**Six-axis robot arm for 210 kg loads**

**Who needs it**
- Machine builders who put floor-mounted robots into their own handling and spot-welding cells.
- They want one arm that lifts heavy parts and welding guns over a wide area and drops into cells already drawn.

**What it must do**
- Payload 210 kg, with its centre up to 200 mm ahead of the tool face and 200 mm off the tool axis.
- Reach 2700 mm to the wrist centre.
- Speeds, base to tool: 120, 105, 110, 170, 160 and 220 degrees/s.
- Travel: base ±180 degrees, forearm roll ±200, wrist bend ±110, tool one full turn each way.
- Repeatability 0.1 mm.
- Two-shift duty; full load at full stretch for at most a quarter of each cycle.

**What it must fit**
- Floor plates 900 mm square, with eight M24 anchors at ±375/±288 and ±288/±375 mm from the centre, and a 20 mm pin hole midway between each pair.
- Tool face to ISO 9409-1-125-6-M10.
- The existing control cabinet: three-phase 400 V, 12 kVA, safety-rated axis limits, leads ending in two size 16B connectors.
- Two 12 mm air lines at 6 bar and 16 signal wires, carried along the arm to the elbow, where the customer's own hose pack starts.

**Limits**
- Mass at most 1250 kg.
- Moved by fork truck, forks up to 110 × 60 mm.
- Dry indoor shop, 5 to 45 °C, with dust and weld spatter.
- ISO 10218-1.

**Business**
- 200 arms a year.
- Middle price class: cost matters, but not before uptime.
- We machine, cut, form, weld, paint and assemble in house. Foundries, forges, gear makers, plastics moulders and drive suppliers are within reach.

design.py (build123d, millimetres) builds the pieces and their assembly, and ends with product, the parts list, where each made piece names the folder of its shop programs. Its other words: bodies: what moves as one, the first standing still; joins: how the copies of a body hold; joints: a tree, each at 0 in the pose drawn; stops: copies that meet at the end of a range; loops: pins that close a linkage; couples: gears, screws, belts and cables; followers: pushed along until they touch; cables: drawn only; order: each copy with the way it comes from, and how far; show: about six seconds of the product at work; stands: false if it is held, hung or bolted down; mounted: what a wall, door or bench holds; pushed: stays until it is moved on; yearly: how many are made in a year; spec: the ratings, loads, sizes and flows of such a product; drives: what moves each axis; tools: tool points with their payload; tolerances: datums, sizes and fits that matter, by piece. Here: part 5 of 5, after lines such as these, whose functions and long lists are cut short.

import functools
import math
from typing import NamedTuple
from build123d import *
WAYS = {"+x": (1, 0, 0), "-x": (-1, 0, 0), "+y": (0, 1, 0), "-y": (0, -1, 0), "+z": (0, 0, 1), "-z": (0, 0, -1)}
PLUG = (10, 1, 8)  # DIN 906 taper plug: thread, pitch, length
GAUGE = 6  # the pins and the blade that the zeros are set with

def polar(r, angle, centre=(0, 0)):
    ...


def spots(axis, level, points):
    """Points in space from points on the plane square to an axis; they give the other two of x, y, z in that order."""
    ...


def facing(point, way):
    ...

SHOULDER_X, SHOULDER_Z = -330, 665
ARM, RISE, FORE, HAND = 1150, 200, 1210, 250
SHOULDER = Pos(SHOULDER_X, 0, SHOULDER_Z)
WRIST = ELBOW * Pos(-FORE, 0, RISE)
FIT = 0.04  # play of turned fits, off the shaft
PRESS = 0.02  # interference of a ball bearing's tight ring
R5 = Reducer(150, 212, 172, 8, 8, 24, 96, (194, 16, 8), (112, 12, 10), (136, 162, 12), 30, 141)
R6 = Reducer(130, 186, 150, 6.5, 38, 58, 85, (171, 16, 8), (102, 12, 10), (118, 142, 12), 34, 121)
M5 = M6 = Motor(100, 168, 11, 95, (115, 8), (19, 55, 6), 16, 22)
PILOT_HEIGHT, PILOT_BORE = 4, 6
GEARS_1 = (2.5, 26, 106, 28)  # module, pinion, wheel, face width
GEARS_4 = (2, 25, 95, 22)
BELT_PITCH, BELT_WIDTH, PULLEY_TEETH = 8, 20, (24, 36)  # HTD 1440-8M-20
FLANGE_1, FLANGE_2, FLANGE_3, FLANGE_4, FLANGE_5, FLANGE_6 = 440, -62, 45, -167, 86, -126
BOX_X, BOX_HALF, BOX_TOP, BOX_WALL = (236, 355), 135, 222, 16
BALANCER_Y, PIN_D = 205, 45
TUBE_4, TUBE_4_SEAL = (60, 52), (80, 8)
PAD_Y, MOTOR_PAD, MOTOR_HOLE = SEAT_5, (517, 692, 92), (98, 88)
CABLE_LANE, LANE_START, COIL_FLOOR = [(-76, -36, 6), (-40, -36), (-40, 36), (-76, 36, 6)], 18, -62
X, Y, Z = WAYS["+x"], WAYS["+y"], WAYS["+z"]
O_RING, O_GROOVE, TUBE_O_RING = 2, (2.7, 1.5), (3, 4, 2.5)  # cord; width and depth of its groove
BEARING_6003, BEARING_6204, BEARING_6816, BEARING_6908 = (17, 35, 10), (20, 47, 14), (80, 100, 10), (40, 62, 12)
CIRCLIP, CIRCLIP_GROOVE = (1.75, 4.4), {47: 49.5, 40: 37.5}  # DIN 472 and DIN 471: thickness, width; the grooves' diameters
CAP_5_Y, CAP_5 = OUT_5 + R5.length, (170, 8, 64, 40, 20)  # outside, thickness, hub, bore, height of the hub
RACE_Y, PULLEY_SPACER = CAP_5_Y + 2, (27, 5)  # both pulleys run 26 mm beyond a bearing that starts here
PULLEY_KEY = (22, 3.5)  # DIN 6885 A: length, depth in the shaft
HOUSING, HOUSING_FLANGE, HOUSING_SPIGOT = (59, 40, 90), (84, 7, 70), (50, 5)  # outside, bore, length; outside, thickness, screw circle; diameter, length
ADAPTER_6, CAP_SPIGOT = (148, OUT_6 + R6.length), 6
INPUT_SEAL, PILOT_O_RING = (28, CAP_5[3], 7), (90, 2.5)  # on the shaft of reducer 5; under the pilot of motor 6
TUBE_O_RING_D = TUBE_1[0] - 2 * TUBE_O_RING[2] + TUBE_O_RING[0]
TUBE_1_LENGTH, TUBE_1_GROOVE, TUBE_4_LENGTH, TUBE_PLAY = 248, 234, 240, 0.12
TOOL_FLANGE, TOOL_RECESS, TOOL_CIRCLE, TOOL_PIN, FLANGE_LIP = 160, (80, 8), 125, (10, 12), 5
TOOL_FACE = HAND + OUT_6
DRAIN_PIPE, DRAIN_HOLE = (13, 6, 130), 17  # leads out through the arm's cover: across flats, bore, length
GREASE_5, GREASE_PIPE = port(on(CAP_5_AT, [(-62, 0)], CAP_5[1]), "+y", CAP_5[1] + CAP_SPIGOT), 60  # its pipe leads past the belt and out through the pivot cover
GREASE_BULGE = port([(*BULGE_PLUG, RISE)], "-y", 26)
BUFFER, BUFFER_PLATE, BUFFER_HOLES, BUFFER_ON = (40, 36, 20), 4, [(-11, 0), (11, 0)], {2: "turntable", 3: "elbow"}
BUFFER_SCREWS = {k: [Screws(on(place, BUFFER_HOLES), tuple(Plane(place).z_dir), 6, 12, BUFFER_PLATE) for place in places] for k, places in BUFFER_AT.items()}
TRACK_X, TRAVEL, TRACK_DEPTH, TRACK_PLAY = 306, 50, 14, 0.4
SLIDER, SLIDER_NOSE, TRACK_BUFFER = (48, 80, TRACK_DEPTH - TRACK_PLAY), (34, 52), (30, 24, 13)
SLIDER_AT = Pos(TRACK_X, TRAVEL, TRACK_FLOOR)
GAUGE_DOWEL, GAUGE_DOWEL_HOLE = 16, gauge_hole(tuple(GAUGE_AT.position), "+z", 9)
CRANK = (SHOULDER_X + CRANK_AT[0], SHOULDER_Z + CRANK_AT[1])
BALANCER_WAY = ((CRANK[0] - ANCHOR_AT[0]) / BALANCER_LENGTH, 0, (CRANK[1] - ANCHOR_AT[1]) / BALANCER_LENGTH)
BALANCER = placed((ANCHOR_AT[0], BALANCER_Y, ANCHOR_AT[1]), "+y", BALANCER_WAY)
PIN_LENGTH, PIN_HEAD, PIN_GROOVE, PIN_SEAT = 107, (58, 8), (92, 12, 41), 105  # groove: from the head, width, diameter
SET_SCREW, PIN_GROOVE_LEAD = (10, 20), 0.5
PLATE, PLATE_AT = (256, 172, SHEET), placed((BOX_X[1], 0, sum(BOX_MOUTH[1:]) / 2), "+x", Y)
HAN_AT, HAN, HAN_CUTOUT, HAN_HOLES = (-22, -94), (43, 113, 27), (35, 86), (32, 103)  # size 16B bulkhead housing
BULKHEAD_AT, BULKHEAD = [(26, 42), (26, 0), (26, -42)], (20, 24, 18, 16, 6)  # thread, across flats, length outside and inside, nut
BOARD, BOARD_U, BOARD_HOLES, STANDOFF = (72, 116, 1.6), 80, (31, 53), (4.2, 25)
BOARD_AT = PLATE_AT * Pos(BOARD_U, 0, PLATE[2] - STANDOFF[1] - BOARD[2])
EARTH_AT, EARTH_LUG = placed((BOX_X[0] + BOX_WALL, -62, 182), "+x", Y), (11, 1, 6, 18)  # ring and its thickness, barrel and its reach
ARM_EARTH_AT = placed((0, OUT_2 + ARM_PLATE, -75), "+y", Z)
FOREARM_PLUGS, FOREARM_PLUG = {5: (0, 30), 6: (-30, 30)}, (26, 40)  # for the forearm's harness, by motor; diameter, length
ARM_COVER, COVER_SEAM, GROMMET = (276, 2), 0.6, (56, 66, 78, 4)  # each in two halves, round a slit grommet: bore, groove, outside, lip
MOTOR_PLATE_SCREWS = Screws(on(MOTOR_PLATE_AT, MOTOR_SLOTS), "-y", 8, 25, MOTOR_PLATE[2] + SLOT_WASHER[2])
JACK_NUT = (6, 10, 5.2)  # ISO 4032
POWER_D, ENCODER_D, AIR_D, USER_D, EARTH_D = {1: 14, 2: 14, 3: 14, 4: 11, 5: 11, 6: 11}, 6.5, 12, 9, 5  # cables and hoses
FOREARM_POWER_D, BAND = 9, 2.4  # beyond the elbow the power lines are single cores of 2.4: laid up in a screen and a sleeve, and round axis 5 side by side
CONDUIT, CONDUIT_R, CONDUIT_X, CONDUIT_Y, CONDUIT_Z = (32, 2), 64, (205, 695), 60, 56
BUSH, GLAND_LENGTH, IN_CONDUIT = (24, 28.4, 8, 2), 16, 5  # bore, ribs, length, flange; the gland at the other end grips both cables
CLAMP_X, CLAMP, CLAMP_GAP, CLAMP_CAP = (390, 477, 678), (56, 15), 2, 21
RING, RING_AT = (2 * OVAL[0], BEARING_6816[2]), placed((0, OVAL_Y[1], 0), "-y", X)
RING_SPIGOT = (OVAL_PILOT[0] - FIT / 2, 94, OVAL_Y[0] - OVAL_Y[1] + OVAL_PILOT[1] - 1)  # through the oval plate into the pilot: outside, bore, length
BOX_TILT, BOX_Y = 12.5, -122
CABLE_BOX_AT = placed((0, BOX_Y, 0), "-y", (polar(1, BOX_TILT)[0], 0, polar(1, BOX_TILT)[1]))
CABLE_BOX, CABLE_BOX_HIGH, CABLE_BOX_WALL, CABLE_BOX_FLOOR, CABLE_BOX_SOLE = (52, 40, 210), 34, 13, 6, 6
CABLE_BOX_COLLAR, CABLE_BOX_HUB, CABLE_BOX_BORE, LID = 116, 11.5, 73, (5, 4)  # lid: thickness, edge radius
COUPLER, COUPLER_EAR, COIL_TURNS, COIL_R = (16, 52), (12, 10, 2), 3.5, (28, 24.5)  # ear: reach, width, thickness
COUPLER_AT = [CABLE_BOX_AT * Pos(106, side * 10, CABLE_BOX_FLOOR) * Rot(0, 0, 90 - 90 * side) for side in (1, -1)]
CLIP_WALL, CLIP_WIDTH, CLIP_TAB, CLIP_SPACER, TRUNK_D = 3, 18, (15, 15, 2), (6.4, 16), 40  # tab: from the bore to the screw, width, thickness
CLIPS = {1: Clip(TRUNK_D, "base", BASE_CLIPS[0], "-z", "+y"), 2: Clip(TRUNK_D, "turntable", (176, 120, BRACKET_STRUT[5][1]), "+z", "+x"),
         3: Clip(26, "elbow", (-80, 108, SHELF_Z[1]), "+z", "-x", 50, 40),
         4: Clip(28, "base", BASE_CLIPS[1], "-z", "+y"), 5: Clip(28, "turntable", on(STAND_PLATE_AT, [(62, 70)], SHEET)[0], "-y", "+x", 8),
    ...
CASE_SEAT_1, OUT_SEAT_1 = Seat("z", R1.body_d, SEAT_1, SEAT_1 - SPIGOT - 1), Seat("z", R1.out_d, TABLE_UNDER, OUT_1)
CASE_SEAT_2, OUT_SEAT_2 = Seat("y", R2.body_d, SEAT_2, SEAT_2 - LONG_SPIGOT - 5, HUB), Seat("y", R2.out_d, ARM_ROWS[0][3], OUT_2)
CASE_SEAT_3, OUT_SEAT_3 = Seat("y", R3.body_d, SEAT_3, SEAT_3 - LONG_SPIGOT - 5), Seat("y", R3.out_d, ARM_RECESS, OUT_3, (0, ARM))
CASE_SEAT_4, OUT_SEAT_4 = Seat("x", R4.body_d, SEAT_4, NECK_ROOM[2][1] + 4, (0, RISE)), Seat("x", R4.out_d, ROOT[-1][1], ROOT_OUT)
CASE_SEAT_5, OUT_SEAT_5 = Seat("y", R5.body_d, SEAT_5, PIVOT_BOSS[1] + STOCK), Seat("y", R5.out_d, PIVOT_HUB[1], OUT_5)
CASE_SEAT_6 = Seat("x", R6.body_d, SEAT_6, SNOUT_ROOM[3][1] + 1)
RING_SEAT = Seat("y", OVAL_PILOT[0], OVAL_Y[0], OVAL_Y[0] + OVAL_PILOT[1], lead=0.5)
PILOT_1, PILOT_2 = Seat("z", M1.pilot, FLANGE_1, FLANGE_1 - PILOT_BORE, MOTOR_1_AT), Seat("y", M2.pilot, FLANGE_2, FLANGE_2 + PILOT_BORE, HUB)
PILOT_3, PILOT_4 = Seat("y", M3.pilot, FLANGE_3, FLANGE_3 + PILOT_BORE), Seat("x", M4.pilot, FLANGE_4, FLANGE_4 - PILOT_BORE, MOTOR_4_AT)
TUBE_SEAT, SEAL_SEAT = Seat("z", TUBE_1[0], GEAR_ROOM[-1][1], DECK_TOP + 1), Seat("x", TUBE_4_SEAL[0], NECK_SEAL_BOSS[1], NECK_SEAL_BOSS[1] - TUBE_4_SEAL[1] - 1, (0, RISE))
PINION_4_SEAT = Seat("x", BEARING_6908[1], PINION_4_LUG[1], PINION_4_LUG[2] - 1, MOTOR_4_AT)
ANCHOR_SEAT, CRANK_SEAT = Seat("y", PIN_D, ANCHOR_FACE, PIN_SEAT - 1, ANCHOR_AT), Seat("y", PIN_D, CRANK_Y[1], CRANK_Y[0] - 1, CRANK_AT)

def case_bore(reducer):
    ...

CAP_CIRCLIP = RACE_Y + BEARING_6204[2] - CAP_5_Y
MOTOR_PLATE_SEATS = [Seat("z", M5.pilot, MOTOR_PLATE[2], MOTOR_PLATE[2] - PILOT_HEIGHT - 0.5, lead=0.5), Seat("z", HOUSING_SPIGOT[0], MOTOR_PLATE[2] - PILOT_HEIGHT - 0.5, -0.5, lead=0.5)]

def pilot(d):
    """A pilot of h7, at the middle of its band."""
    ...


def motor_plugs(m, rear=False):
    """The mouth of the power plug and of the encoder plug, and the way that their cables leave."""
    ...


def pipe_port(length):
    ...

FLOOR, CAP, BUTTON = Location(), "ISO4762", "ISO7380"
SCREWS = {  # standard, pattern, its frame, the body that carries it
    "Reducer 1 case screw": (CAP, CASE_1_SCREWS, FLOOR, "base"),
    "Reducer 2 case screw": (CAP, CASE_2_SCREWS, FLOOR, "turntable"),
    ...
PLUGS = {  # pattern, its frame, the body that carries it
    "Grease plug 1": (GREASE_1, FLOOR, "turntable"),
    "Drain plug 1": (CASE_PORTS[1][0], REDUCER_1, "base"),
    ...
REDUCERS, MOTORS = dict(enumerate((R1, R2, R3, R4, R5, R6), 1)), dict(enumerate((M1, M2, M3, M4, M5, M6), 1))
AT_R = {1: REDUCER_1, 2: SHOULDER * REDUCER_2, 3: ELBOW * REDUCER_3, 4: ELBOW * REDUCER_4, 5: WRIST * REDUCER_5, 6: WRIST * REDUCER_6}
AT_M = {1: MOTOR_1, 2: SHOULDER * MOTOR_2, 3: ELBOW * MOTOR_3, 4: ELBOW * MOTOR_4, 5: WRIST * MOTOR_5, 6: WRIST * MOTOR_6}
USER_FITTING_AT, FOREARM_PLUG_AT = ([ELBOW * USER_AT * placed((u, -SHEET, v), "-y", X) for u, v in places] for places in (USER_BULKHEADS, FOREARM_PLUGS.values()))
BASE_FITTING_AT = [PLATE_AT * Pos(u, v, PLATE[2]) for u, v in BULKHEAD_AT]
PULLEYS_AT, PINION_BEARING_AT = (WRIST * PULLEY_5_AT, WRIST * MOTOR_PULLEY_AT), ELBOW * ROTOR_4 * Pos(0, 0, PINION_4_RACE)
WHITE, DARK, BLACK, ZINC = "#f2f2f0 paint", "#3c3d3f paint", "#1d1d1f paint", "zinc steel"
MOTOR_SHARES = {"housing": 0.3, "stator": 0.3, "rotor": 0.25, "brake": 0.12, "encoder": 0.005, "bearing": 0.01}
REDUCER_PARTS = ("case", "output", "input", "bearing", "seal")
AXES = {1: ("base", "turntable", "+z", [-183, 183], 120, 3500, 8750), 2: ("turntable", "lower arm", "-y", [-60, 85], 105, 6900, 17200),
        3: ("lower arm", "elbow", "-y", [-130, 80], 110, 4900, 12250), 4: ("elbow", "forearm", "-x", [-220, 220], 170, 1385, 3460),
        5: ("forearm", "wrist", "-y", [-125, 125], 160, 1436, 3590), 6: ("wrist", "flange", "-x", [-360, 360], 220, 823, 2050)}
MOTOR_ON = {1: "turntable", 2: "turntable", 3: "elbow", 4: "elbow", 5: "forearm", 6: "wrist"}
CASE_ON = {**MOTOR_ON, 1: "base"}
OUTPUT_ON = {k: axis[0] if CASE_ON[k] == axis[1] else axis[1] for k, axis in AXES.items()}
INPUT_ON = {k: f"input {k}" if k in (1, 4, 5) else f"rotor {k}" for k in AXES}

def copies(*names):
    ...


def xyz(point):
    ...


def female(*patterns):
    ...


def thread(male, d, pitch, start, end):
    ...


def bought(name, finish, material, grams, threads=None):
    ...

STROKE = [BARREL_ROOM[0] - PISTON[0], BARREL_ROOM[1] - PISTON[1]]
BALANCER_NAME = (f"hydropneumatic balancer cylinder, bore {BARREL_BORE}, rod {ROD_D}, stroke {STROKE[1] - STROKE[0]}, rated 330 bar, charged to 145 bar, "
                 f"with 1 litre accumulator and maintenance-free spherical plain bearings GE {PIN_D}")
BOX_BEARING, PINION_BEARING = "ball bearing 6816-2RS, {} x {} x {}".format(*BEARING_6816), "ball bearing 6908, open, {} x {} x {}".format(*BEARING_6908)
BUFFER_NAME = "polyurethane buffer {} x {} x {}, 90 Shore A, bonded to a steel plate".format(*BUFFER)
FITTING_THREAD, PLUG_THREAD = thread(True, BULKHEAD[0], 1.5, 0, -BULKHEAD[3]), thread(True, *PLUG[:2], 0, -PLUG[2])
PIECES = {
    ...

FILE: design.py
    **{name: bought("screw plug DIN 908 M10 x 1 with sealing ring" if holes is GREASE_BULGE else "taper plug DIN 906 M10 x 1", ZINC, "steel", 4, PLUG_THREAD) for name, (holes, _, _) in PLUGS.items()},
    **{name: bought(f"grease extension M10 x 1, male and female, {length} long", ZINC, "steel", 0.92 * length, PLUG_THREAD + female(pipe_port(length)))
       for name, length in (("Drain pipe", DRAIN_PIPE[2]), ("Grease pipe", GREASE_PIPE))},
    "Tube O-ring": {"bought": f"ORING {TUBE_O_RING_D - TUBE_O_RING[0]:g}x{TUBE_O_RING[0]}", "material": "rubber NBR"},
    "Tube seal": bought(f"radial shaft seal {TUBE_4[0]} x {TUBE_4_SEAL[0]} x {TUBE_4_SEAL[1]}", "black rubber", "rubber FKM", 30),
    "Input seal": bought("radial shaft seal {} x {} x {}".format(*INPUT_SEAL), "black rubber", "rubber FKM", 9),
    "Motor O-ring 6": {"bought": "ORING {}x{}".format(*PILOT_O_RING), "material": "rubber NBR"},
    **{name: bought(f"timing pulley HTD {teeth}-8M-{BELT_WIDTH}, {kind}, bore {BEARING_6204[0]} H7 with keyway", "blackened steel", "steel", grams)
       for name, teeth, kind, grams in zip(("Motor pulley", "Reducer pulley"), PULLEY_TEETH, ("with flanges", "plain"), (480, 1220))},
    "Pulley key": bought(f"parallel key DIN 6885 A 6 x 6 x {PULLEY_KEY[0]}", "steel", "steel", 6),
    "Pulley spacer": bought("ground spacer ring {} x {} x {}".format(BEARING_6204[0], *PULLEY_SPACER), "steel", "steel", 10),
    "Cap circlip": bought(f"circlip DIN 472, {BEARING_6204[1]} x {CIRCLIP[0]}", "blackened steel", "spring steel", 7.5) | {"flexible": True},
    "Pinion circlip": bought(f"circlip DIN 471, {BEARING_6908[0]} x {CIRCLIP[0]}", "blackened steel", "spring steel", 6) | {"flexible": True},
    "Toothed belt": bought("toothed belt HTD 1440-8M-20", "black rubber", "rubber CR", 160),
    **{f"{where} bearing {ring} ring": {"bought": "BEARING 6204"} for where in ("Input", "Pulley") for ring in ("inner", "outer")},
    "Pinion bearing inner ring": bought(PINION_BEARING, "steel", "steel", 42), "Pinion bearing outer ring": bought(PINION_BEARING, "steel", "steel", 70),
    "Box bearing inner ring": bought(BOX_BEARING, "steel", "steel", 60), "Box bearing outer ring": bought(BOX_BEARING, "steel", "steel", 90),
    "Balancer cylinder": bought(BALANCER_NAME, "#2a2b2d paint", "steel", 17800), "Balancer rod": bought(BALANCER_NAME, "chrome", "steel", 2600),
    "Balancer eye ball": bought(BALANCER_NAME, "chrome", "steel", 240),
    "Pin set screw": {"bought": "ISO4026 M{}x{}".format(*SET_SCREW)}, "Jack nut": {"bought": f"ISO4032 M{JACK_NUT[0]}"},
    "Slot washer": {"bought": f"ISO7089 M{MOTOR_PLATE_SCREWS.m}", "finish": ZINC},
    "Zero block dowel": {"bought": f"ISO2338 {GAUGE}x{GAUGE_DOWEL}"},
    **{f"Axis {k} buffer": bought(BUFFER_NAME, "white rubber", "rubber", 26) for k in BUFFER_ON}, **{f"Axis {k} buffer plate": bought(BUFFER_NAME, WHITE, "steel", 47) for k in BUFFER_ON},
    "Axis 1 buffer": bought("polyurethane buffer block {} x {} x {}, 90 Shore A".format(*TRACK_BUFFER), "black rubber", "rubber", 11),
    **{f"Cable clip {n}": bought(f"rubber-lined cable clamp DIN 3016, {math.floor(CLIPS[n].bore)} x {CLIP_TAB[1]}", "black rubber", "steel", 0.8 * CLIPS[n].bore) for n in CLIPS},
    **{name: bought("spacer sleeve {} x {} x {}".format(*CLIP_SPACER, CLIPS[n].spacer), ZINC, "steel", 1.33 * CLIPS[n].spacer) for name, n in (("Clip spacer", 3), ("Arm clip spacer", 6))},
    "Conduit bush": bought(f"ribbed grommet bush for the end of a {CONDUIT[0]} mm conduit", "black rubber", "rubber EPDM", 3),
    "Conduit gland": bought(f"slit clamping grommet for two cables, for a {CONDUIT[0]} mm conduit", "black rubber", "rubber EPDM", 11),
    "Power coupler": bought("in-line power connector pair, 6 poles, 630 V 16 A, keyed, with cable grips and mounting ear", "nickel", "zinc", 45),
    "Encoder coupler": bought("in-line signal connector pair, 12 poles, shielded, keyed, with cable grips and mounting ear", "nickel", "zinc", 45),
    "Earth lug": bought("serrated crimp ring terminal M6, 6 mm2, for the earth wire", "tin", "copper", 2),
    "Standoff": {"bought": f"STANDOFF M3x{STANDOFF[1]}"},
    "Power socket": bought("heavy-duty connector size 16B, bulkhead housing with two levers and modular insert, 500 V 70 A, keyed", BLACK, "aluminium", 320),
    "Signal socket": bought("heavy-duty connector size 16B, bulkhead housing with two levers and 72-pin insert, 250 V 10 A, keyed", BLACK, "aluminium", 280),
    "Air bulkhead": bought("push-in bulkhead fitting for 12 mm hose, M20 x 1.5", "nickel", "brass", 55, FITTING_THREAD),
    "User socket": bought("round panel connector, 17 pins, keyed, M20 x 1.5", "nickel", "brass", 55, FITTING_THREAD),
    "Forearm plug": bought("round hybrid connector pair, 6 poles 630 V 16 A and 8 screened signal poles, coded, with cable grips, panel thread M20 x 1.5", "nickel", "zinc", 110, FITTING_THREAD),
    "Bulkhead nut": bought("lock nut M20 x 1.5", "nickel", "brass", 8, thread(False, BULKHEAD[0], 1.5, 0, BULKHEAD[4])),
    "Grommet": bought(f"slit cable grommet for a {GROMMET[1]} mm hole", "black rubber", "rubber EPDM", 16),
}

BODIES = {
    "base": copies("Base"),
    "turntable": copies("Turntable", "Cable tube 1", "Tube O-ring", "Spigot O-ring 1", "Harness stand", "Harness plate", "Axis 2 buffer", "Axis 2 buffer plate",
                        "Balancer pin-1", "Pin set screw-1", "Balancer eye ball-1"),
    "lower arm": copies("Lower arm", "Arm cover", "Grommet", "Drain pipe", "Arm clip spacer", "Earth lug-2", "Balancer pin-2", "Pin set screw-2", "Balancer eye ball-2"),
    "elbow": copies("Elbow housing", "Tube seal", "Pinion bearing outer ring", "Axis 3 buffer", "Axis 3 buffer plate", "Clip spacer", "User bracket",
                    "Air bulkhead-3", "Air bulkhead-4", "User socket-2", "Forearm plug") + copies("Bulkhead nut")[3:],
    "forearm": copies("Forearm", "Cable tube 4", "Toothed belt", "Bearing cap", "Input bearing outer ring", "Cap circlip", "Motor plate", "Pulley housing",
                      "Pulley bearing outer ring", "Tensioner", "Cable guard", "Access plate", "Pivot cover", "Pulley cover", "Conduit", "Conduit flange", "Conduit sleeve",
                      "Sleeve clamp", "Conduit clamp", "Cable box", "Cable box lid", "Box bearing inner ring", "Power coupler", "Encoder coupler",
                      "Spigot O-ring 4", "Spigot O-ring 5", "Input seal", "Jack nut", "Slot washer", "Conduit gland", "Conduit bush", "Grease pipe", "Tube liner", "Coil guide"),
    "wrist": copies("Wrist housing", "Motor adapter", "Spigot O-ring 6", "Motor O-ring 6", "Oval plate", "Bearing ring", "Box bearing outer ring", "Tail cover",
                    "Reducer 5 input bearing"),
    "flange": copies("Tool flange"),
    "rotor 1": copies("Pinion 1", "Pinion 1 washer"), "input 1": copies("Centre gear 1"), "rotor 2": [], "rotor 3": [],
    "rotor 4": copies("Pinion 4", "Pinion 4 washer", "Pinion bearing inner ring", "Pinion circlip"), "input 4": copies("Centre gear 4"),
    "rotor 5": copies("Pulley shaft", "Motor pulley", "Pulley spacer-2", "Pulley key-2", "Pulley washer-2", "Pulley bearing inner ring"),
    "input 5": copies("Reducer pulley", "Pulley spacer-1", "Pulley key-1", "Pulley washer-1", "Input bearing inner ring"), "rotor 6": [],
    "balancer cylinder": copies("Balancer cylinder"), "balancer rod": copies("Balancer rod"), "stop slider": copies("Stop slider"),
}
for n in CLIPS:
    BODIES[CLIPS[n].body] += copies(f"Cable clip {n}")
for name, entry in {**SCREWS, **PLUGS}.items():
    BODIES[entry[-1]] += copies(name)
for k in AXES:
    BODIES[MOTOR_ON[k]] += copies(*[f"Motor {k} {part}" for part in MOTOR_SHARES if part != "rotor"], *[f"Motor O-ring {k}"] * (k < 5))
    BODIES[f"rotor {k}"] += copies(f"Motor {k} rotor")
    BODIES[CASE_ON[k]] += copies(f"Reducer {k} case", f"Reducer {k} bearing", f"Reducer {k} seal", f"Case O-ring {k}")
    BODIES[OUTPUT_ON[k]] += copies(f"Reducer {k} output", f"Output O-ring {k}", f"Dowel {k}")
    BODIES[INPUT_ON[k]] += copies(f"Reducer {k} input")


def hinge(name, on_body, moves, place, way, **more):
    return {"name": name, "type": "hinge", "on": on_body, "moves": moves, "at": xyz(place.position), "axis": xyz(WAYS[way]), **more}


JOINTS = [
    *[hinge(f"axis {k}", on_body, moves, AT_R[k], way, range=travel) for k, (on_body, moves, way, travel, *_) in AXES.items()],
    *[hinge(f"input {k}", MOTOR_ON[k], f"input {k}", AT_R[k], AXES[k][2]) for k in (1, 4, 5)],
    *[hinge(f"rotor {k}", MOTOR_ON[k], f"rotor {k}", AT_M[k], AXES[k][2]) for k in AXES],
    hinge("balancer swing", "turntable", "balancer cylinder", BALANCER, "-y"),
    {"name": "balancer stroke", "type": "slide", "on": "balancer cylinder", "moves": "balancer rod", "at": xyz(BALANCER.position), "axis": list(BALANCER_WAY), "range": STROKE},
    {"name": "stop slider", "type": "slide", "on": "base", "moves": "stop slider", "at": xyz(SLIDER_AT.position), "axis": list(Y), "range": [-2 * TRAVEL, 0]},
]
COUPLES = [
    *[{"follows": INPUT_ON[k], "drive": f"axis {k}", "ratio": REDUCERS[k].ratio * (-1 if k == 3 else 1), "between": copies(f"Reducer {k} input", f"Reducer {k} output"), "unit": True} for k in AXES],
    *[{"follows": f"rotor {k}", "drive": f"input {k}", "ratio": -gears[2] / gears[1], "between": copies(f"Pinion {k}", f"Centre gear {k}")} for k, gears in ((1, GEARS_1), (4, GEARS_4))],
    {"follows": "rotor 5", "drive": "input 5", "between": copies("Motor pulley", "Reducer pulley"), "belt": "Toothed belt-1"},
]
# Standoffs, dowels and seals are drawn at their nominal sizes; the oversize that they are sold with gives the grip
JOINS = [
    *[[standoff, "Connector plate-1", "press"] for standoff in copies("Standoff")],
    *[[f"Dowel {k}-1", f"Reducer {k} output-1", "press"] for k in AXES],
    ["Tube seal-1", "Elbow housing-1", "press"], ["Input seal-1", "Bearing cap-1", "press"], ["Conduit-1", "Conduit flange-1", "weld"],
    ["Conduit gland-1", "Conduit-1", "press"], ["Conduit bush-1", "Cable box-1", "press"], ["Conduit sleeve-1", "Conduit-1", "weld"],
    ["Zero block dowel-1", "Base-1", "press"], *[[buffer, "Base-1", "glue"] for buffer in copies("Axis 1 buffer")],
    *[[pad, plate, "glue"] for k in BUFFER_ON for pad, plate in zip(copies(f"Axis {k} buffer"), copies(f"Axis {k} buffer plate"))],
    ["Pinion bearing inner ring-1", "Pinion 4-1", "press"], ["Pinion circlip-1", "Pinion 4-1", "snap"], ["Cap circlip-1", "Bearing cap-1", "snap"],
    ["Input bearing outer ring-1", "Bearing cap-1", "press"], ["Box bearing outer ring-1", "Bearing ring-1", "press"],
    *[[clamp, "Conduit-1", "clamp"] for clamp in copies("Conduit clamp")], ["Sleeve clamp-1", "Conduit sleeve-1", "clamp"],
]


def put(way, travel, *names):
    return {"put": [name for name in names if name[0] == "@"] or copies(*names), "from": xyz(WAYS.get(way, way)), "travel": travel}


def along(name, *moves):
    return {"put": [name] if name[0] == "@" else copies(name), "path": [list(move) for move in moves]}


def screw(*names):
    return [put(SCREWS[name][1].way, SCREWS[name][1].length + 2, name) for name in names]


def plug(*names):
    return [put(Vector(PLUGS[name][0].way).transform(Plane(PLUGS[name][1]).reverse_transform, is_direction=True), PLUG[2] + 2, name) for name in names]


def stretched(name):
    return {"put": copies(name), "in_place": "threaded"}


def group(name, first, *steps):
    return {"group": name, "steps": [{"put": copies(*first)}, *steps]}


def motor(k):
    return [f"Motor {k} {part}" for part in MOTOR_SHARES]


def reducer(k):
    return [f"Reducer {k} {part}" for part in REDUCER_PARTS + ("input bearing",) * (k == 5)]


def sealed(k, front, back):
    """A reducer gets its O-rings and its dowel."""
    return [put(back, REDUCERS[k].length, f"Case O-ring {k}"), put(front, 5, f"Output O-ring {k}"), put(front, 15, f"Dowel {k}")]


def fit_buffers(k):
    return [step for n, end in ((1, "front"), (2, "rear"))
            for step in (put(BUFFER_SCREWS[k][n - 1].way, 10, f"Axis {k} buffer-{n}", f"Axis {k} buffer plate-{n}"), *screw(f"Buffer {k} {end} screw, thread lock"))]


def fit_clips(*numbers):
    return [step for n in numbers for step in (put(CLIPS[n].way, 10, f"Cable clip {n}"), *screw(f"Clip {n} screw"))]


def fit_pulley(n, name):
    return [put("+y", 40, f"Pulley spacer-{n}"), put(tuple(Plane(PULLEYS_AT[n - 1]).x_dir), 5, f"Pulley key-{n}"), put("+y", 50, name), put("+y", 30, f"Pulley washer-{n}")]


# ---- Electrics; the cabinet with its drives and its stop circuit is not part of the arm
# Supply       source                                    voltage   current         reaches
# Motors 1-3   three servo drives, power socket          3 x 400 V 38, 60, 50 A peak  power cables 1-3, 4 x 4 mm2 + brake pair
# Motors 4-6   three servo drives, power socket          3 x 400 V 28, 20, 20 A peak  power cables 4-6, 4 x 1.5 mm2 + brake pair, 11 across, to motor 4 and the forearm plugs
#              beyond the plugs: four 600 V ETFE cores of 1.5 mm2, 2.4 across, and a brake pair of 1.6. They lay up to 6.6, and to 9 with screen and sleeve;
#              beyond the couplers they lie side by side, 12.8 wide, as do the encoder's four screened pairs
#              a peak lasts 3 s at most; at the axes' rated torques the six motors draw 15, 24, 20, 11, 8 and 8 A
# Brakes 1-6   each drive's own safe brake output        24 V      6 x 0.75 A      power socket, board J1, a fuse each, J2, the pairs in the power cables; each has its own
#              return, so the drive switches and watches both leads
# Release      an isolated 24 V in the cabinet, dead     24 V      0.75 A a brake  power socket, board J1, fuse F1; behind the door a button for each brake's plus,
#              until its two-pole key switch is turned                             and the enabling button for the returns, which are held together
# Encoders     each drive's encoder input                5 V       6 x 0.15 A      signal socket, encoder cables 1-6; they also carry the winding thermistors
# Backup       lithium cell on the board                 3.6 V     6 x 0.05 mA     board J3, signal socket, encoder cables 1-6; its minus touches no brake line
# User         user socket and two air bulkheads         24 V, 6 bar  2 A a core   16 cores and two 12 mm hoses, to the bracket on the elbow
# Earth        the cabinet's PE, power socket                                      a wire each to screws in the base and the lower arm; a core of each power cable to its motor and link
# Stop         two channels in the cabinet: the drives slow the arm, open the six brake outputs and then take the torque off. Each coil is quenched at 37 V
# From the base to the elbow every cable is torsion cable for 360 degrees a metre: ETFE cores under a served screen, in a loose PUR sleeve
# The leads from J2 and J3 are spliced into the motors' cables behind the sockets, and are drawn to the sockets
# How the lines lie packed: in the trunk; in the bundle to motors 1 and 2; in that to motors 3 and 4; in the forearm's harness; in a clip for two
IN_TRUNK = {"power 3": (12.3, 4.1), "air 1": (-10.1, 9.6), "air 2": (2.5, 12.8), "user": (-4.1, 0.9), "power 4": (8.9, -11.4), "power 5": (-3.5, -9.2), "power 6": (-13.6, -2.8),
            "encoder 3": (15.7, -5.7), "encoder 4": (3.8, -4.1), "encoder 5": (1.3, -16.6), "encoder 6": (-12.1, -11.5), "earth": (3, 1.7)}
IN_RISER = {"power 1": (0, -7), "power 2": (0, 7), "encoder 1": (-10, 0), "encoder 2": (10, 0)}
IN_CLIP = {"power 3": (3.5, 4.8), "power 4": (-5.4, -5), "encoder 3": (5, -8.2), "encoder 4": (-8, 5)}
IN_LOOP = {"power 5": (0.3, -5.4), "power 6": (4.8, 2.6), "encoder 5": (-5.9, -0.6), "encoder 6": (-2.6, 5.3)}
IN_PAIR = (ENCODER_D / 2, -FOREARM_POWER_D / 2)
SOCKET_BACK = BOX_X[1] + PLATE[2] - BULKHEAD[3]
BOARD_PLUGS = {"J1": (0, -50), "J2": (0, 51), "J3": (-30, -12)}  # on the back of the board


def held(n, along, *radius):
    """A corner on the line through a clip."""
    return CLIPS[n].body, *CLIPS[n].centre(along), *radius


# Corners of the cables' ways: body, x, y, z, bend radius
RISER = [held(4, 12), held(4, -30, 100), ("base", -24, -30, 60, 70), ("turntable", -33, 10, 420, 70), held(5, -35, 60), held(5, 5)]
TRUNK = [held(1, 12), held(1, -30, 100), ("base", 2, 0, 64, 70), ("turntable", 2, 0, 476, 62), held(2, -114, 62), held(2, 210, 90), ("turntable", -40, 400, 560, 120),
         ("turntable", SHOULDER_X, 385, SHOULDER_Z, 66), held(6, 72, 62), held(6, -35, 120), ("lower arm", -310, 290, 1000, 150),
         ("lower arm", -310, 305, 1450, 300), held(7, 100, 300), held(7, -72, 62),
         ("elbow", SHOULDER_X, 480, SHOULDER_Z + ARM, 66), held(10, 480 - CLIPS[10].at[1], 66), held(10, -CLIP_WIDTH / 2)]
CLIP_WAY, GUARD_WAY = [held(3, -CLIP_WIDTH), held(3, CLIP_WIDTH / 2)], [held(8, -CLIP_WIDTH / 2), held(8, CLIP_WIDTH / 2)]
NECK_Z = SHOULDER_Z + ARM + RISE
# The forearm's harness leaves clip 11 in a slack loop behind motor 4, and goes through the lined tube on axis 4. From there to clip 8 and to the gland
# 0.9 m lie free, so 220 degrees twist it by 245 a metre, where its single cores take 360
LOOP = [held(11, CLIP_WIDTH / 2), held(11, -55, 70), ("elbow", -190, 160, NECK_Z, 50), ("elbow", -215, 0, NECK_Z, 50), ("elbow", -600, 0, NECK_Z)]
IN_TUBE_4 = {"power 5": (12, 13), "encoder 5": (16, 5), "power 6": (-9, 15), "encoder 6": (-12, 6)}  # where they part, at its forward end
TUBE_4_WAY = [("forearm", -735, 0, NECK_Z), ("forearm", -750, 0, NECK_Z)]
BOX_TOP_Y, BOX_BEND_R, BOX_BEND_END = BOX_Y - CABLE_BOX_HIGH, 32, polar(-36, BOX_TILT, (CONDUIT_X[0], CONDUIT_Z))
CONDUIT_WAY = [("forearm", CONDUIT_X[1] + 2, CONDUIT_Y, CONDUIT_Z), ("forearm", CONDUIT_X[0], CONDUIT_Y, CONDUIT_Z, CONDUIT_R),
               ("forearm", CONDUIT_X[0], BOX_TOP_Y + 3, CONDUIT_Z, BOX_BEND_R), ("forearm", BOX_BEND_END[0], BOX_TOP_Y + 7, BOX_BEND_END[1])]
# Each cable's column and row behind its socket
IN_SOCKET = {"power 1": (-1, 1), "power 2": (-1, 0), "power 3": (1, 1), "power 4": (1, 0), "power 5": (1, 2), "power 6": (-1, 2),
             "encoder 1": (-1, 2), "encoder 2": (-1, 0), "encoder 3": (1, 0), "encoder 4": (1, 1), "encoder 5": (-1, 1), "encoder 6": (1, 2)}
# The last stretch: which of the motor's plugs, how far the first and the last bend lie from the ends, and the corners between
BRANCHES = {
    "power 1": (0, 51, 52), "encoder 1": (1, 30, 75),
    "power 2": (0, 75, 170), "encoder 2": (1, 130, 200),
    "power 3": (1, 60, 110, (-250, -5, 1930)), "encoder 3": (0, 25, 95, (-225, 20, 1900)),
    "power 4": (1, 48, 42, (-405, -22, 1929), (-428, -218, 1919)), "encoder 4": (0, 22, 66, (-435, -20, 1945), (-450, -203, 1933)),
    "power 5": (1, 17, 32, (-881, 7, 2079)), "encoder 5": (0, 17, 34, (-859, -5, 2039)),
    "power 6": (0, 42, 46), "encoder 6": (1, 42, 46),
}
# At the forearm's plugs: where power and encoder cable lie in each, and the bends from there to clip 11
IN_PLUG = ((-3, 1.8), (5, -3))
TO_LOOP = {"power 5": (31, 19), "encoder 5": (14, 32), "power 6": (41, 13), "encoder 6": (23, 42)}
LEAST_BEND, FAN = 3.6, 22  # in diameters; how far the bends behind the user bracket lie from their ends


def way(corners, across=(0, 0), side=Y, frame=FLOOR):
    """A cable's points along straights and bends; across moves it off the middle of its bundle."""
    points, side, out = [(frame * Pos(*c[1:4])).position for c in corners], Vector(side), []
    heading = (points[1] - points[0]).normalized()

    def mark(body, point, heading, side):
        out.append([body, xyz(point + side * across[0] + heading.cross(side) * across[1]), xyz(heading)])

    mark(corners[0][0], points[0], heading, side)
    for (body, *_, radius), corner, following in zip(corners[1:-1], points[1:], points[2:]):
        onward = (following - corner).normalized()
        angle, pivot = heading.get_angle(onward), Axis((0, 0, 0), heading.cross(onward))
        spoke = heading.cross(pivot.direction) * radius
        centre = corner - heading * radius * math.tan(math.radians(angle / 2)) - spoke
        for turn in (0, angle / 2, angle) if angle > 50 else (0, angle):
            mark(body, centre + spoke.rotate(pivot, turn), heading.rotate(pivot, turn), side.rotate(pivot, turn))
        heading, side = onward, side.rotate(pivot, angle)
    mark(corners[-1][0], points[-1], heading, side)
    return out


def branch(points, body, d, end, out, back, *corners):
    """Carries a cable on to the mouth at end: out past its last point, round the corners, and in from back before the mouth."""
    _, start, heading = points[-1]
    turns = [Vector(start) + Vector(heading) * out, *corners, (end * Pos(0, 0, back)).position]
    return points + way([(body, *start), *[(body, *turn, LEAST_BEND * d) for turn in turns], (body, *end.position)])[1:]

def from_plate(y, z):
    return [["base", [SOCKET_BACK, y, z], list(WAYS["-x"])]]


def cable(d, points, finish="black rubber"):
    return {"d": d, "finish": finish, "through": points}


def through_coupler(n):
    """Where a cable goes in, and where the next comes out."""
    heading = xyz(-Plane(CABLE_BOX_AT).x_dir)
    ends = [(WRIST * COUPLER_AT[n] * Pos(side * (-1) ** n * COUPLER[1] / 2, 0, COUPLER[0] / 2)).position for side in (1, -1)]
    return [["forearm", xyz(end), heading] for end in ends]


def coil(r):
    """Round axis 5 from the box's floor to the clip in the wrist, and from there as loose cores along the lane."""
    _, end, _ = Vector(CLIPS[9].centre()) - WRIST.position
    start, first = BOX_Y - CABLE_BOX_FLOOR - COUPLER[0] / 2, 90 + BOX_TILT
    sweep, count, points = 360 * COIL_TURNS - BOX_TILT, round(8 * COIL_TURNS), []
    for k in range(count + 1):
        (x, z), (u, w) = polar(r, first + sweep * k / count), polar(r * math.radians(sweep), first + 90 + sweep * k / count)
        heading = Vector(u, (end - start) * (0 < k < count), w).normalized()
        points.append(["forearm" if k < count / 2 else "wrist", xyz(WRIST.position + Vector(x, start + (end - start) * k / count, z)), xyz(heading)])
    return points + [["wrist", xyz(WRIST.position + Vector(x, y, -r)), list(X)] for x, y in ((CLIP_WIDTH, end), (70, COIL_FLOOR - 1))]


def motor_cables(kind, k):
    name, socket = f"{kind} {k}", ("power", "encoder").index(kind)
    d, (plug, *turns), runs = ENCODER_D if socket else POWER_D[k], BRANCHES[name], []
    (column, row), finish = IN_SOCKET[name], "grey plastic" if k > 4 else "black rubber"
    points = from_plate(HAN_AT[socket] + 8 * column, 96 + 17 * row) + (way(RISER, IN_RISER[name]) if k < 3 else way(TRUNK, IN_TRUNK[name]))
    points += way(CLIP_WAY, IN_CLIP[name], X) if k in (3, 4) else []
    if k > 4:
        pole = FOREARM_PLUG_AT[k - 5] * Pos(*IN_PLUG[socket], 0)
        runs.append(cable(d, branch(points, "elbow", d, pole * facing((0, 0, -BULKHEAD[3]), "-z"), FAN, FAN)))
        d, loop = ENCODER_D if socket else FOREARM_POWER_D, way(LOOP, IN_LOOP[name], Z)
        start = [["elbow", xyz((pole * Pos(0, 0, FOREARM_PLUG[1])).position), list(WAYS["-y"])]]
        points = branch(start, "elbow", d, facing(loop[0][1], "-x"), *TO_LOOP[name]) + loop[1:] + way(TUBE_4_WAY, IN_TUBE_4[name], WAYS["-y"])
    points += way(GUARD_WAY, (IN_PAIR[socket], 0), Z) if k == 5 else []
    if k == 6:
        inlet, outlet = through_coupler(socket)
        runs.append(cable(d, points + way(CONDUIT_WAY, (IN_CONDUIT * (-1) ** socket, 0), Z, WRIST) + [inlet], finish))
        d, points = BAND, [outlet] + coil(COIL_R[socket])
    mouth, leaving = motor_plugs(MOTORS[k], k == 6)[plug]
    return [*runs, cable(d, branch(points, MOTOR_ON[k], d, AT_M[k] * facing(mouth, leaving), *turns), finish)]


def user_line(name, d, n):
    _, y, z = BASE_FITTING_AT[n].position
    end = USER_FITTING_AT[n] * facing((0, 0, -BULKHEAD[3]), "-z")
    return cable(d, branch(from_plate(y, z) + way(TRUNK, IN_TRUNK[name]), "elbow", d, end, FAN, FAN), "blue plastic" if "air" in name else "black rubber")


def board_lead(plug, d, y, z, reach):
    start = [["base", xyz((BOARD_AT * Pos(*BOARD_PLUGS[plug], 0)).position), list(WAYS["-x"])]]
    return cable(d, branch(start, "base", d, facing((SOCKET_BACK, y, z), "-x"), reach, reach + SOCKET_BACK - start[0][1][0]))


def earth_wire(points, body, lug, *turns):
    _, thick, barrel, reach = EARTH_LUG
    return cable(EARTH_D, branch(points, body, EARTH_D, lug * facing((reach, 0, (barrel + thick) / 2), "+x"), *turns), "green plastic")


TO_ARM = from_plate(HAN_AT[0] - 8, 96) + way([*TRUNK[:8], ("lower arm", SHOULDER_X, 285, SHOULDER_Z)], IN_TRUNK["earth"])
CABLES = [*[run for k in AXES for kind in ("power", "encoder") for run in motor_cables(kind, k)],
          user_line("air 1", AIR_D, 0), user_line("user", USER_D, 1), user_line("air 2", AIR_D, 2),
          board_lead("J1", 8, HAN_AT[0] - 8, 163, 42), board_lead("J2", 8, HAN_AT[0] + 8, 147, 32), board_lead("J3", 4, HAN_AT[1], 148, 18),
          earth_wire(from_plate(HAN_AT[0] + 8, 165), "base", EARTH_AT, 14, 30), earth_wire(TO_ARM, "lower arm", SHOULDER * ARM_EARTH_AT, 85, 15)]

# The harness has no step of its own: it is drawn in at mid-travel, before its clips, the conduit and the covers are screwed down
ORDER = [
    {"put": copies("Base")},
    group("connector panel", ["Connector plate"], put("+x", 30, "Standoff"), put("-x", 20, "Brake and battery board"), *screw("Board screw"),
          put("+x", 25, "Power socket", "Signal socket"), *screw("Socket screw"), put("+x", 25, "Air bulkhead-1", "Air bulkhead-2", "User socket-1"),
          put("-x", 20, *copies("Bulkhead nut")[:3]), put("+x", 10, "Battery door"), *screw("Door screw")),
    put("+x", 130, "Earth lug-1"), *screw("Earth screw"), put("+x", 60, "@connector panel"), *screw("Connector plate screw"),
    put("+z", 30, "Axis 1 buffer"), put("+z", 30, "Stop slider"), put("+z", 45, "Stop keeper"), *screw("Keeper screw, thread lock"),
    put("+z", 12, "Zero block dowel"), put("+z", 15, "Zero block"), *screw("Zero block screw"),
    # axis 1; the base stands on a frame that is open below, for the output screws and the clips
    group("tube 1", ["Cable tube 1"], put("+z", TUBE_1_LENGTH, "Spigot O-ring 1")),
    group("drive 1", reducer(1), *sealed(1, "+z", "-z"), put("-z", 260, "@tube 1"), *screw("Tube 1 screw"), put("+z", 100, "Centre gear 1"),
          *screw("Centre gear 1 screw, thread lock"), put("+z", 20, "Tube O-ring")),
    put("+z", 100, "@drive 1"), *screw("Reducer 1 case screw"), put("+z", 180, "Turntable"), *screw("Reducer 1 output screw"), *plug("Grease plug 1", "Drain plug 1", "Grease plug 2"),
    *fit_clips(1, 4, 2),
    put("+z", 20, "Harness stand"), *screw("Stand screw, thread lock"), put("-y", 10, "Harness plate"), *screw("Harness plate screw, thread lock"), *fit_clips(5),
    group("motor 1", motor(1), put("-z", 90, "Motor O-ring 1"), put("-z", 90, "Pinion 1"), put("-z", 10, "Pinion 1 washer"), *screw("Shaft 1 screw, thread lock")),
    put("+z", 150, "@motor 1"), *screw("Motor 1 screw"),
    group("drive 2", reducer(2), *sealed(2, "+y", "-y")), put("+y", 220, "@drive 2"), *screw("Reducer 2 case screw"),
    group("motor 2", motor(2), put("+y", 90, "Motor O-ring 2")), put("-y", 100, "@motor 2"), *screw("Motor 2 screw", "Shaft 2 screw, thread lock"), *fit_buffers(2),
    put("+y", 80, "Lower arm"), *screw("Reducer 2 output screw"),
    # the elbow, with the drives of axes 3 and 4
    group("drive 3", reducer(3), *sealed(3, "+y", "-y")),
    group("motor 3", motor(3), put("+y", 90, "Motor O-ring 3")),
    group("tube 4", ["Cable tube 4"], put("+x", TUBE_4_LENGTH, "Spigot O-ring 4")),
    group("drive 4", reducer(4), *sealed(4, "-x", "+x"), put("+x", 20, "Centre gear 4"), *screw("Centre gear 4 screw, thread lock"), put("-x", 250, "@tube 4"), *screw("Tube 4 screw"),
          put("-x", 250, "Tube liner"), *screw("Liner screw, thread lock"), *plug("Outlet plug 4")),
    group("pinion 4", ["Pinion 4"], put("+x", 80, "Pinion bearing inner ring", "Pinion bearing outer ring"), put("+x", 70, "Pinion circlip")),
    group("motor 4", motor(4), put("-x", 70, "Motor O-ring 4"), put("-x", 70, "@pinion 4"), put("-x", 10, "Pinion 4 washer"), *screw("Shaft 4 screw, thread lock")),
    group("elbow", ["Elbow housing"], *plug("Grease plug 3", "Grease plug 4", "Drain plug 4"), put("+y", 200, "@drive 3"), *screw("Reducer 3 case screw"),
          put("-y", 100, "@motor 3"), *screw("Motor 3 screw", "Shaft 3 screw, thread lock"), put("-x", 220, "@drive 4"), *screw("Reducer 4 case screw"), put("+x", 20, "Tube seal"),
          put("+x", 130, "@motor 4"), *screw("Motor 4 screw"), *fit_buffers(3), put("+z", 10, "User bracket"), *screw("User bracket screw, thread lock"),
          put("-y", 25, "Air bulkhead-3", "Air bulkhead-4", "User socket-2", "Forearm plug"), put("+y", 20, *copies("Bulkhead nut")[3:]),
          *fit_clips(10, 11), put("+z", 10, "Clip spacer"), *fit_clips(3)),
    put("-y", 80, "@elbow"), *screw("Reducer 3 output screw"),
    put("+y", 140, "Earth lug-2"), *screw("Arm earth screw"), put("+y", 140, "Arm clip spacer"), *fit_clips(6, 7), put("+y", 140, "Drain pipe"), *plug("Drain plug 2", "Drain plug 3"),
    # forearm and axis 5
    put("-x", 60, "Forearm"), along("Reducer 4 output screw", (-56, 0, 0), (0, -250, 0)),
    group("guard", ["Cable guard"], *fit_clips(8)), along("@guard", (-20, 0, 0), (0, -150, 0)), along("Guard screw, thread lock", (-26, 0, 0), (0, -150, 0)),
    group("drive 5", reducer(5), *sealed(5, "-y", "+y")), put("-y", 110, "@drive 5"), *screw("Reducer 5 case screw"),
    put("-y", 40, "Wrist housing"), *screw("Reducer 5 output screw"),
    group("bearing cap", ["Bearing cap"], put("+y", 20, "Input bearing inner ring", "Input bearing outer ring"), put("+y", 10, "Cap circlip"),
          put("-y", 10, "Input seal"), put("-y", 10, "Spigot O-ring 5")),
    put("+y", 80, "@bearing cap"), *screw("Bearing cap screw"), put("+y", 70, "Grease pipe"), *plug("Grease plug 5", "Outlet plug 5"),
    *fit_pulley(1, "Reducer pulley"), *screw("Pulley screw, thread lock"),
    group("motor 5", motor(5), put("+y", 70, "Motor plate"), *screw("Motor 5 screw"), put("+y", 70, "Pulley housing"), *screw("Pulley housing screw, thread lock"),
          put("+y", 110, "Pulley shaft"), put("+y", 60, "Pulley bearing inner ring", "Pulley bearing outer ring"), *fit_pulley(2, "Motor pulley"), *screw("Shaft 5 screw, thread lock")),
    # the endless belt goes in through the pivot's opening, round the small pulley and, with the motor slid forward, onto the plain one; the jack screws then tension it
    put("-y", 160, "@motor 5"), stretched("Toothed belt"), put("-y", 10, "Access plate"), *screw("Access plate screw"),
    put("-y", 10, "Tensioner"), *screw("Tensioner screw"),
    *[step for n in (1, 2) for step in (group(f"jack {n}", [f"Jack screw-{n}"], put("+x", 25, f"Jack nut-{n}")), put("-x", 25, f"@jack {n}"))],
    put("-y", 10, "Slot washer"), *screw("Motor plate screw"),
    put("+y", 10, "Pivot cover", "Pulley cover"), *screw("Pivot cover screw", "Pulley cover screw"),
    # axis 6, as one cartridge
    group("motor 6", motor(6), put("-x", 70, "Motor O-ring 6"), put("-x", 70, "Motor adapter"), *screw("Motor 6 screw"), put("-x", 60, "Spigot O-ring 6")),
    group("drive 6", reducer(6), *sealed(6, "-x", "+x"), put("+x", 70, "@motor 6"), *screw("Adapter screw", "Shaft 6 screw, thread lock")),
    put("-x", 280, "@drive 6"), *screw("Reducer 6 case screw"), put("-x", 20, "Tool flange"), *screw("Reducer 6 output screw"),
    *plug("Grease plug 6", "Inlet plug 6", "Drain plug 6"),
    # the way of the cables to motor 6
    *fit_clips(9), put("-y", 10, "Oval plate"), *screw("Oval plate screw, thread lock"),
    group("bearing ring", ["Bearing ring"], put("-y", 12, "Box bearing inner ring", "Box bearing outer ring")), put("-y", 20, "@bearing ring"), *screw("Bearing ring screw"),
    put("+x", 10, "Tail cover"), *screw("Tail cover screw"),
    group("conduit", ["Conduit"], put("-y", 30, "Conduit flange"), put("+x", 400, "Conduit sleeve"),
          *[put("+x", CONDUIT_X[1] + 20 - x, clamp) for x, clamp in zip(CLAMP_X, copies("Sleeve clamp", "Conduit clamp"))], put("+x", 20, "Conduit gland")),
    along("@conduit", (0, -30, 19), (0, -60, 13), (0, -200, 0)), *screw("Clamp screw"),
    put("-y", 20, "Cable box"), *screw("Conduit screw"), put("-y", 40, "Conduit bush"),
    put("-y", 40, "Power coupler", "Encoder coupler"), *screw("Coupler screw"), put("-y", 75, "Coil guide"), put("-y", 10, "Cable box lid"), *screw("Lid screw"),
    # balancer, unpressurised, and the covers of the lower arm
    {"put": copies("Balancer cylinder", "Balancer rod", "Balancer eye ball"), "path": [[0, 0, 130], [400, 0, 200]]},
    put("+y", PIN_LENGTH + 5, "Balancer pin-1", "Balancer pin-2"), put("+z", 35, "Pin set screw-1", "Pin set screw-2"),
    put("+y", 10, "Arm cover"), *screw("Arm cover screw"), put("+y", 10, "Grommet"),
]


def on_seat(seat, level=None, beyond=0):
    return xyz(spots(seat.axis, (seat.mouth + seat.floor) / 2 if level is None else level, [(seat.at[0] + seat.d / 2 + beyond, seat.at[1])])[0])


def drawing(datum, *seats, close=(), within=0.1):
    """Datum A is the face that the first seat's reducer lies on, B is its bore; every seat is H7, and those that set a mesh or a bearing are held in position."""
    face = on_seat(datum, datum.mouth, 7) if datum in (CASE_SEAT_1, CASE_SEAT_2, CASE_SEAT_3) else on_seat(datum, datum.floor, -4)
    return {"datums": [face, on_seat(datum)],
            "features": [{"at": on_seat(seat), "size": "H7", "ra": 1.6, **({"position": within} if seat in close else {})} for seat in (datum, *seats, *close)]}


def fits(*rounds):
    """Each a diameter as drawn, a place along z and its band."""
    return {"features": [{"at": [d / 2, 0, z], "size": size} for d, z, size in rounds]}


# Seats that are drawn off their nominal size, for the play or the grip, are held to a band round the size as drawn
TOLERANCES = {
    "Base": drawing(CASE_SEAT_1),
    # motors 2 and 3 stand under 0.06 off their reducers' axes; of their 0.1 of backlash, the gears of axis 1 keep 0.02 at worst and those of axis 4 keep 0.03
    "Turntable": drawing(CASE_SEAT_2, ANCHOR_SEAT, close=(PILOT_2, OUT_SEAT_1, PILOT_1), within=0.11),
    "Lower arm": drawing(OUT_SEAT_2, OUT_SEAT_3),
    "Elbow housing": drawing(CASE_SEAT_3, close=(PILOT_3, CASE_SEAT_4, PILOT_4, PINION_4_SEAT, SEAL_SEAT)),
    "Forearm": drawing(OUT_SEAT_4, CASE_SEAT_5),
    "Wrist housing": drawing(OUT_SEAT_5, CASE_SEAT_6, close=(RING_SEAT,), within=0.12),  # the conduit then gives 0.1 at most over 125 degrees
    "Bearing cap": fits((BEARING_6204[1] - PRESS, CAP_CIRCLIP - BEARING_6204[2] / 2, "JS6"), (case_bore(R5) - FIT, -1, "js7"), (CAP_5[3], -2, "H8")),
    "Bearing ring": fits((BEARING_6816[1] - PRESS, RING[1] / 2, "JS6"), (RING_SPIGOT[0], 2 - RING_SPIGOT[2], "js6")),
    "Cable box": fits((BEARING_6816[0] - FIT, -CABLE_BOX_HUB / 2, "js7")),
    "Motor adapter": fits((M6.pilot, FLANGE_6 - ADAPTER_6[1] - PILOT_BORE / 2, "H7"), (case_bore(R6) - FIT, -1, "js7")),
    "Motor plate": fits(*[(seat.d, (seat.mouth + seat.floor) / 2, "H7") for seat in MOTOR_PLATE_SEATS]),
    "Pulley housing": fits((BEARING_6204[1], RACE_Y - PAD_Y + 7, "H7"), (pilot(HOUSING_SPIGOT[0]), -2, "js6")),
    "Tool flange": {"general": "ISO 2768-fH", **fits((TOOL_RECESS[0], TOOL_FACE - TOOL_RECESS[1] / 2, "H7"), (TOOL_FLANGE, 0, "h8"), (R6.out_d, -FLANGE_LIP / 2, "H7"))},
}


def pose(seconds, *angles):
    return {"move": {f"axis {k}": angle for k, angle in zip(AXES, angles)}, "seconds": seconds}


product = {
    "name": "Six-axis industrial robot arm, 210 kg payload, 2700 mm reach",
    "yearly": 200,
    "pieces": PIECES,
    "bodies": BODIES,
    "joins": JOINS,
    "joints": JOINTS,
    "couples": COUPLES,
    "loops": [{"between": ["balancer rod", "lower arm"], "at": [CRANK[0], BALANCER_Y, CRANK[1]], "axis": list(Y)}],
    "followers": [{"joint": "stop slider", "between": ["Stop slider-1", "Turntable-1"], "pushed": True}],
    "stops": [{"joint": "stop slider", "at": end, "between": ["Stop slider-1", buffer]} for end, buffer in zip((0, -2 * TRAVEL), copies("Axis 1 buffer"))],
    "drives": [{"joint": f"axis {k}", "by": copies(f"Motor {k} stator", f"Motor {k} rotor"), "rated": rated, "peak": peak, "speed": speed, "brake": True}
               for k, (*_, speed, rated, peak) in AXES.items()],
    "tools": [{"on": "Tool flange-1", "at": xyz((WRIST * Pos(-HAND, 0, 0)).position), "payload_kg": 210}],
    "cables": CABLES,
    "order": ORDER,
    "tolerances": TOLERANCES,
    "show": [pose(1.2, 35, 40, 10, 0, 40, 0), pose(0.8, 35, 5, -5, 0, 90, 45), pose(1.8, -75, -10, -25, 90, 60, 200), pose(1.1, -75, 45, 0, 0, 45, 360), pose(1.6, 0, 0, 0, 0, 0, 0)],
    "stands": False,
    "mounted": ["Base-1"],
    "spec": {"grams": 1100000, "volts": 400, "watts": 12000, "mates": [["Tool flange-1", "PCD 125"]],
             "flows": [{"of": "air", "bar": 6, "in": xyz((BASE_FITTING_AT[n] * Pos(0, 0, 10)).position), "out": xyz((USER_FITTING_AT[n] * Pos(0, 0, 10)).position), "bore": 8} for n in (0, 2)]},
}
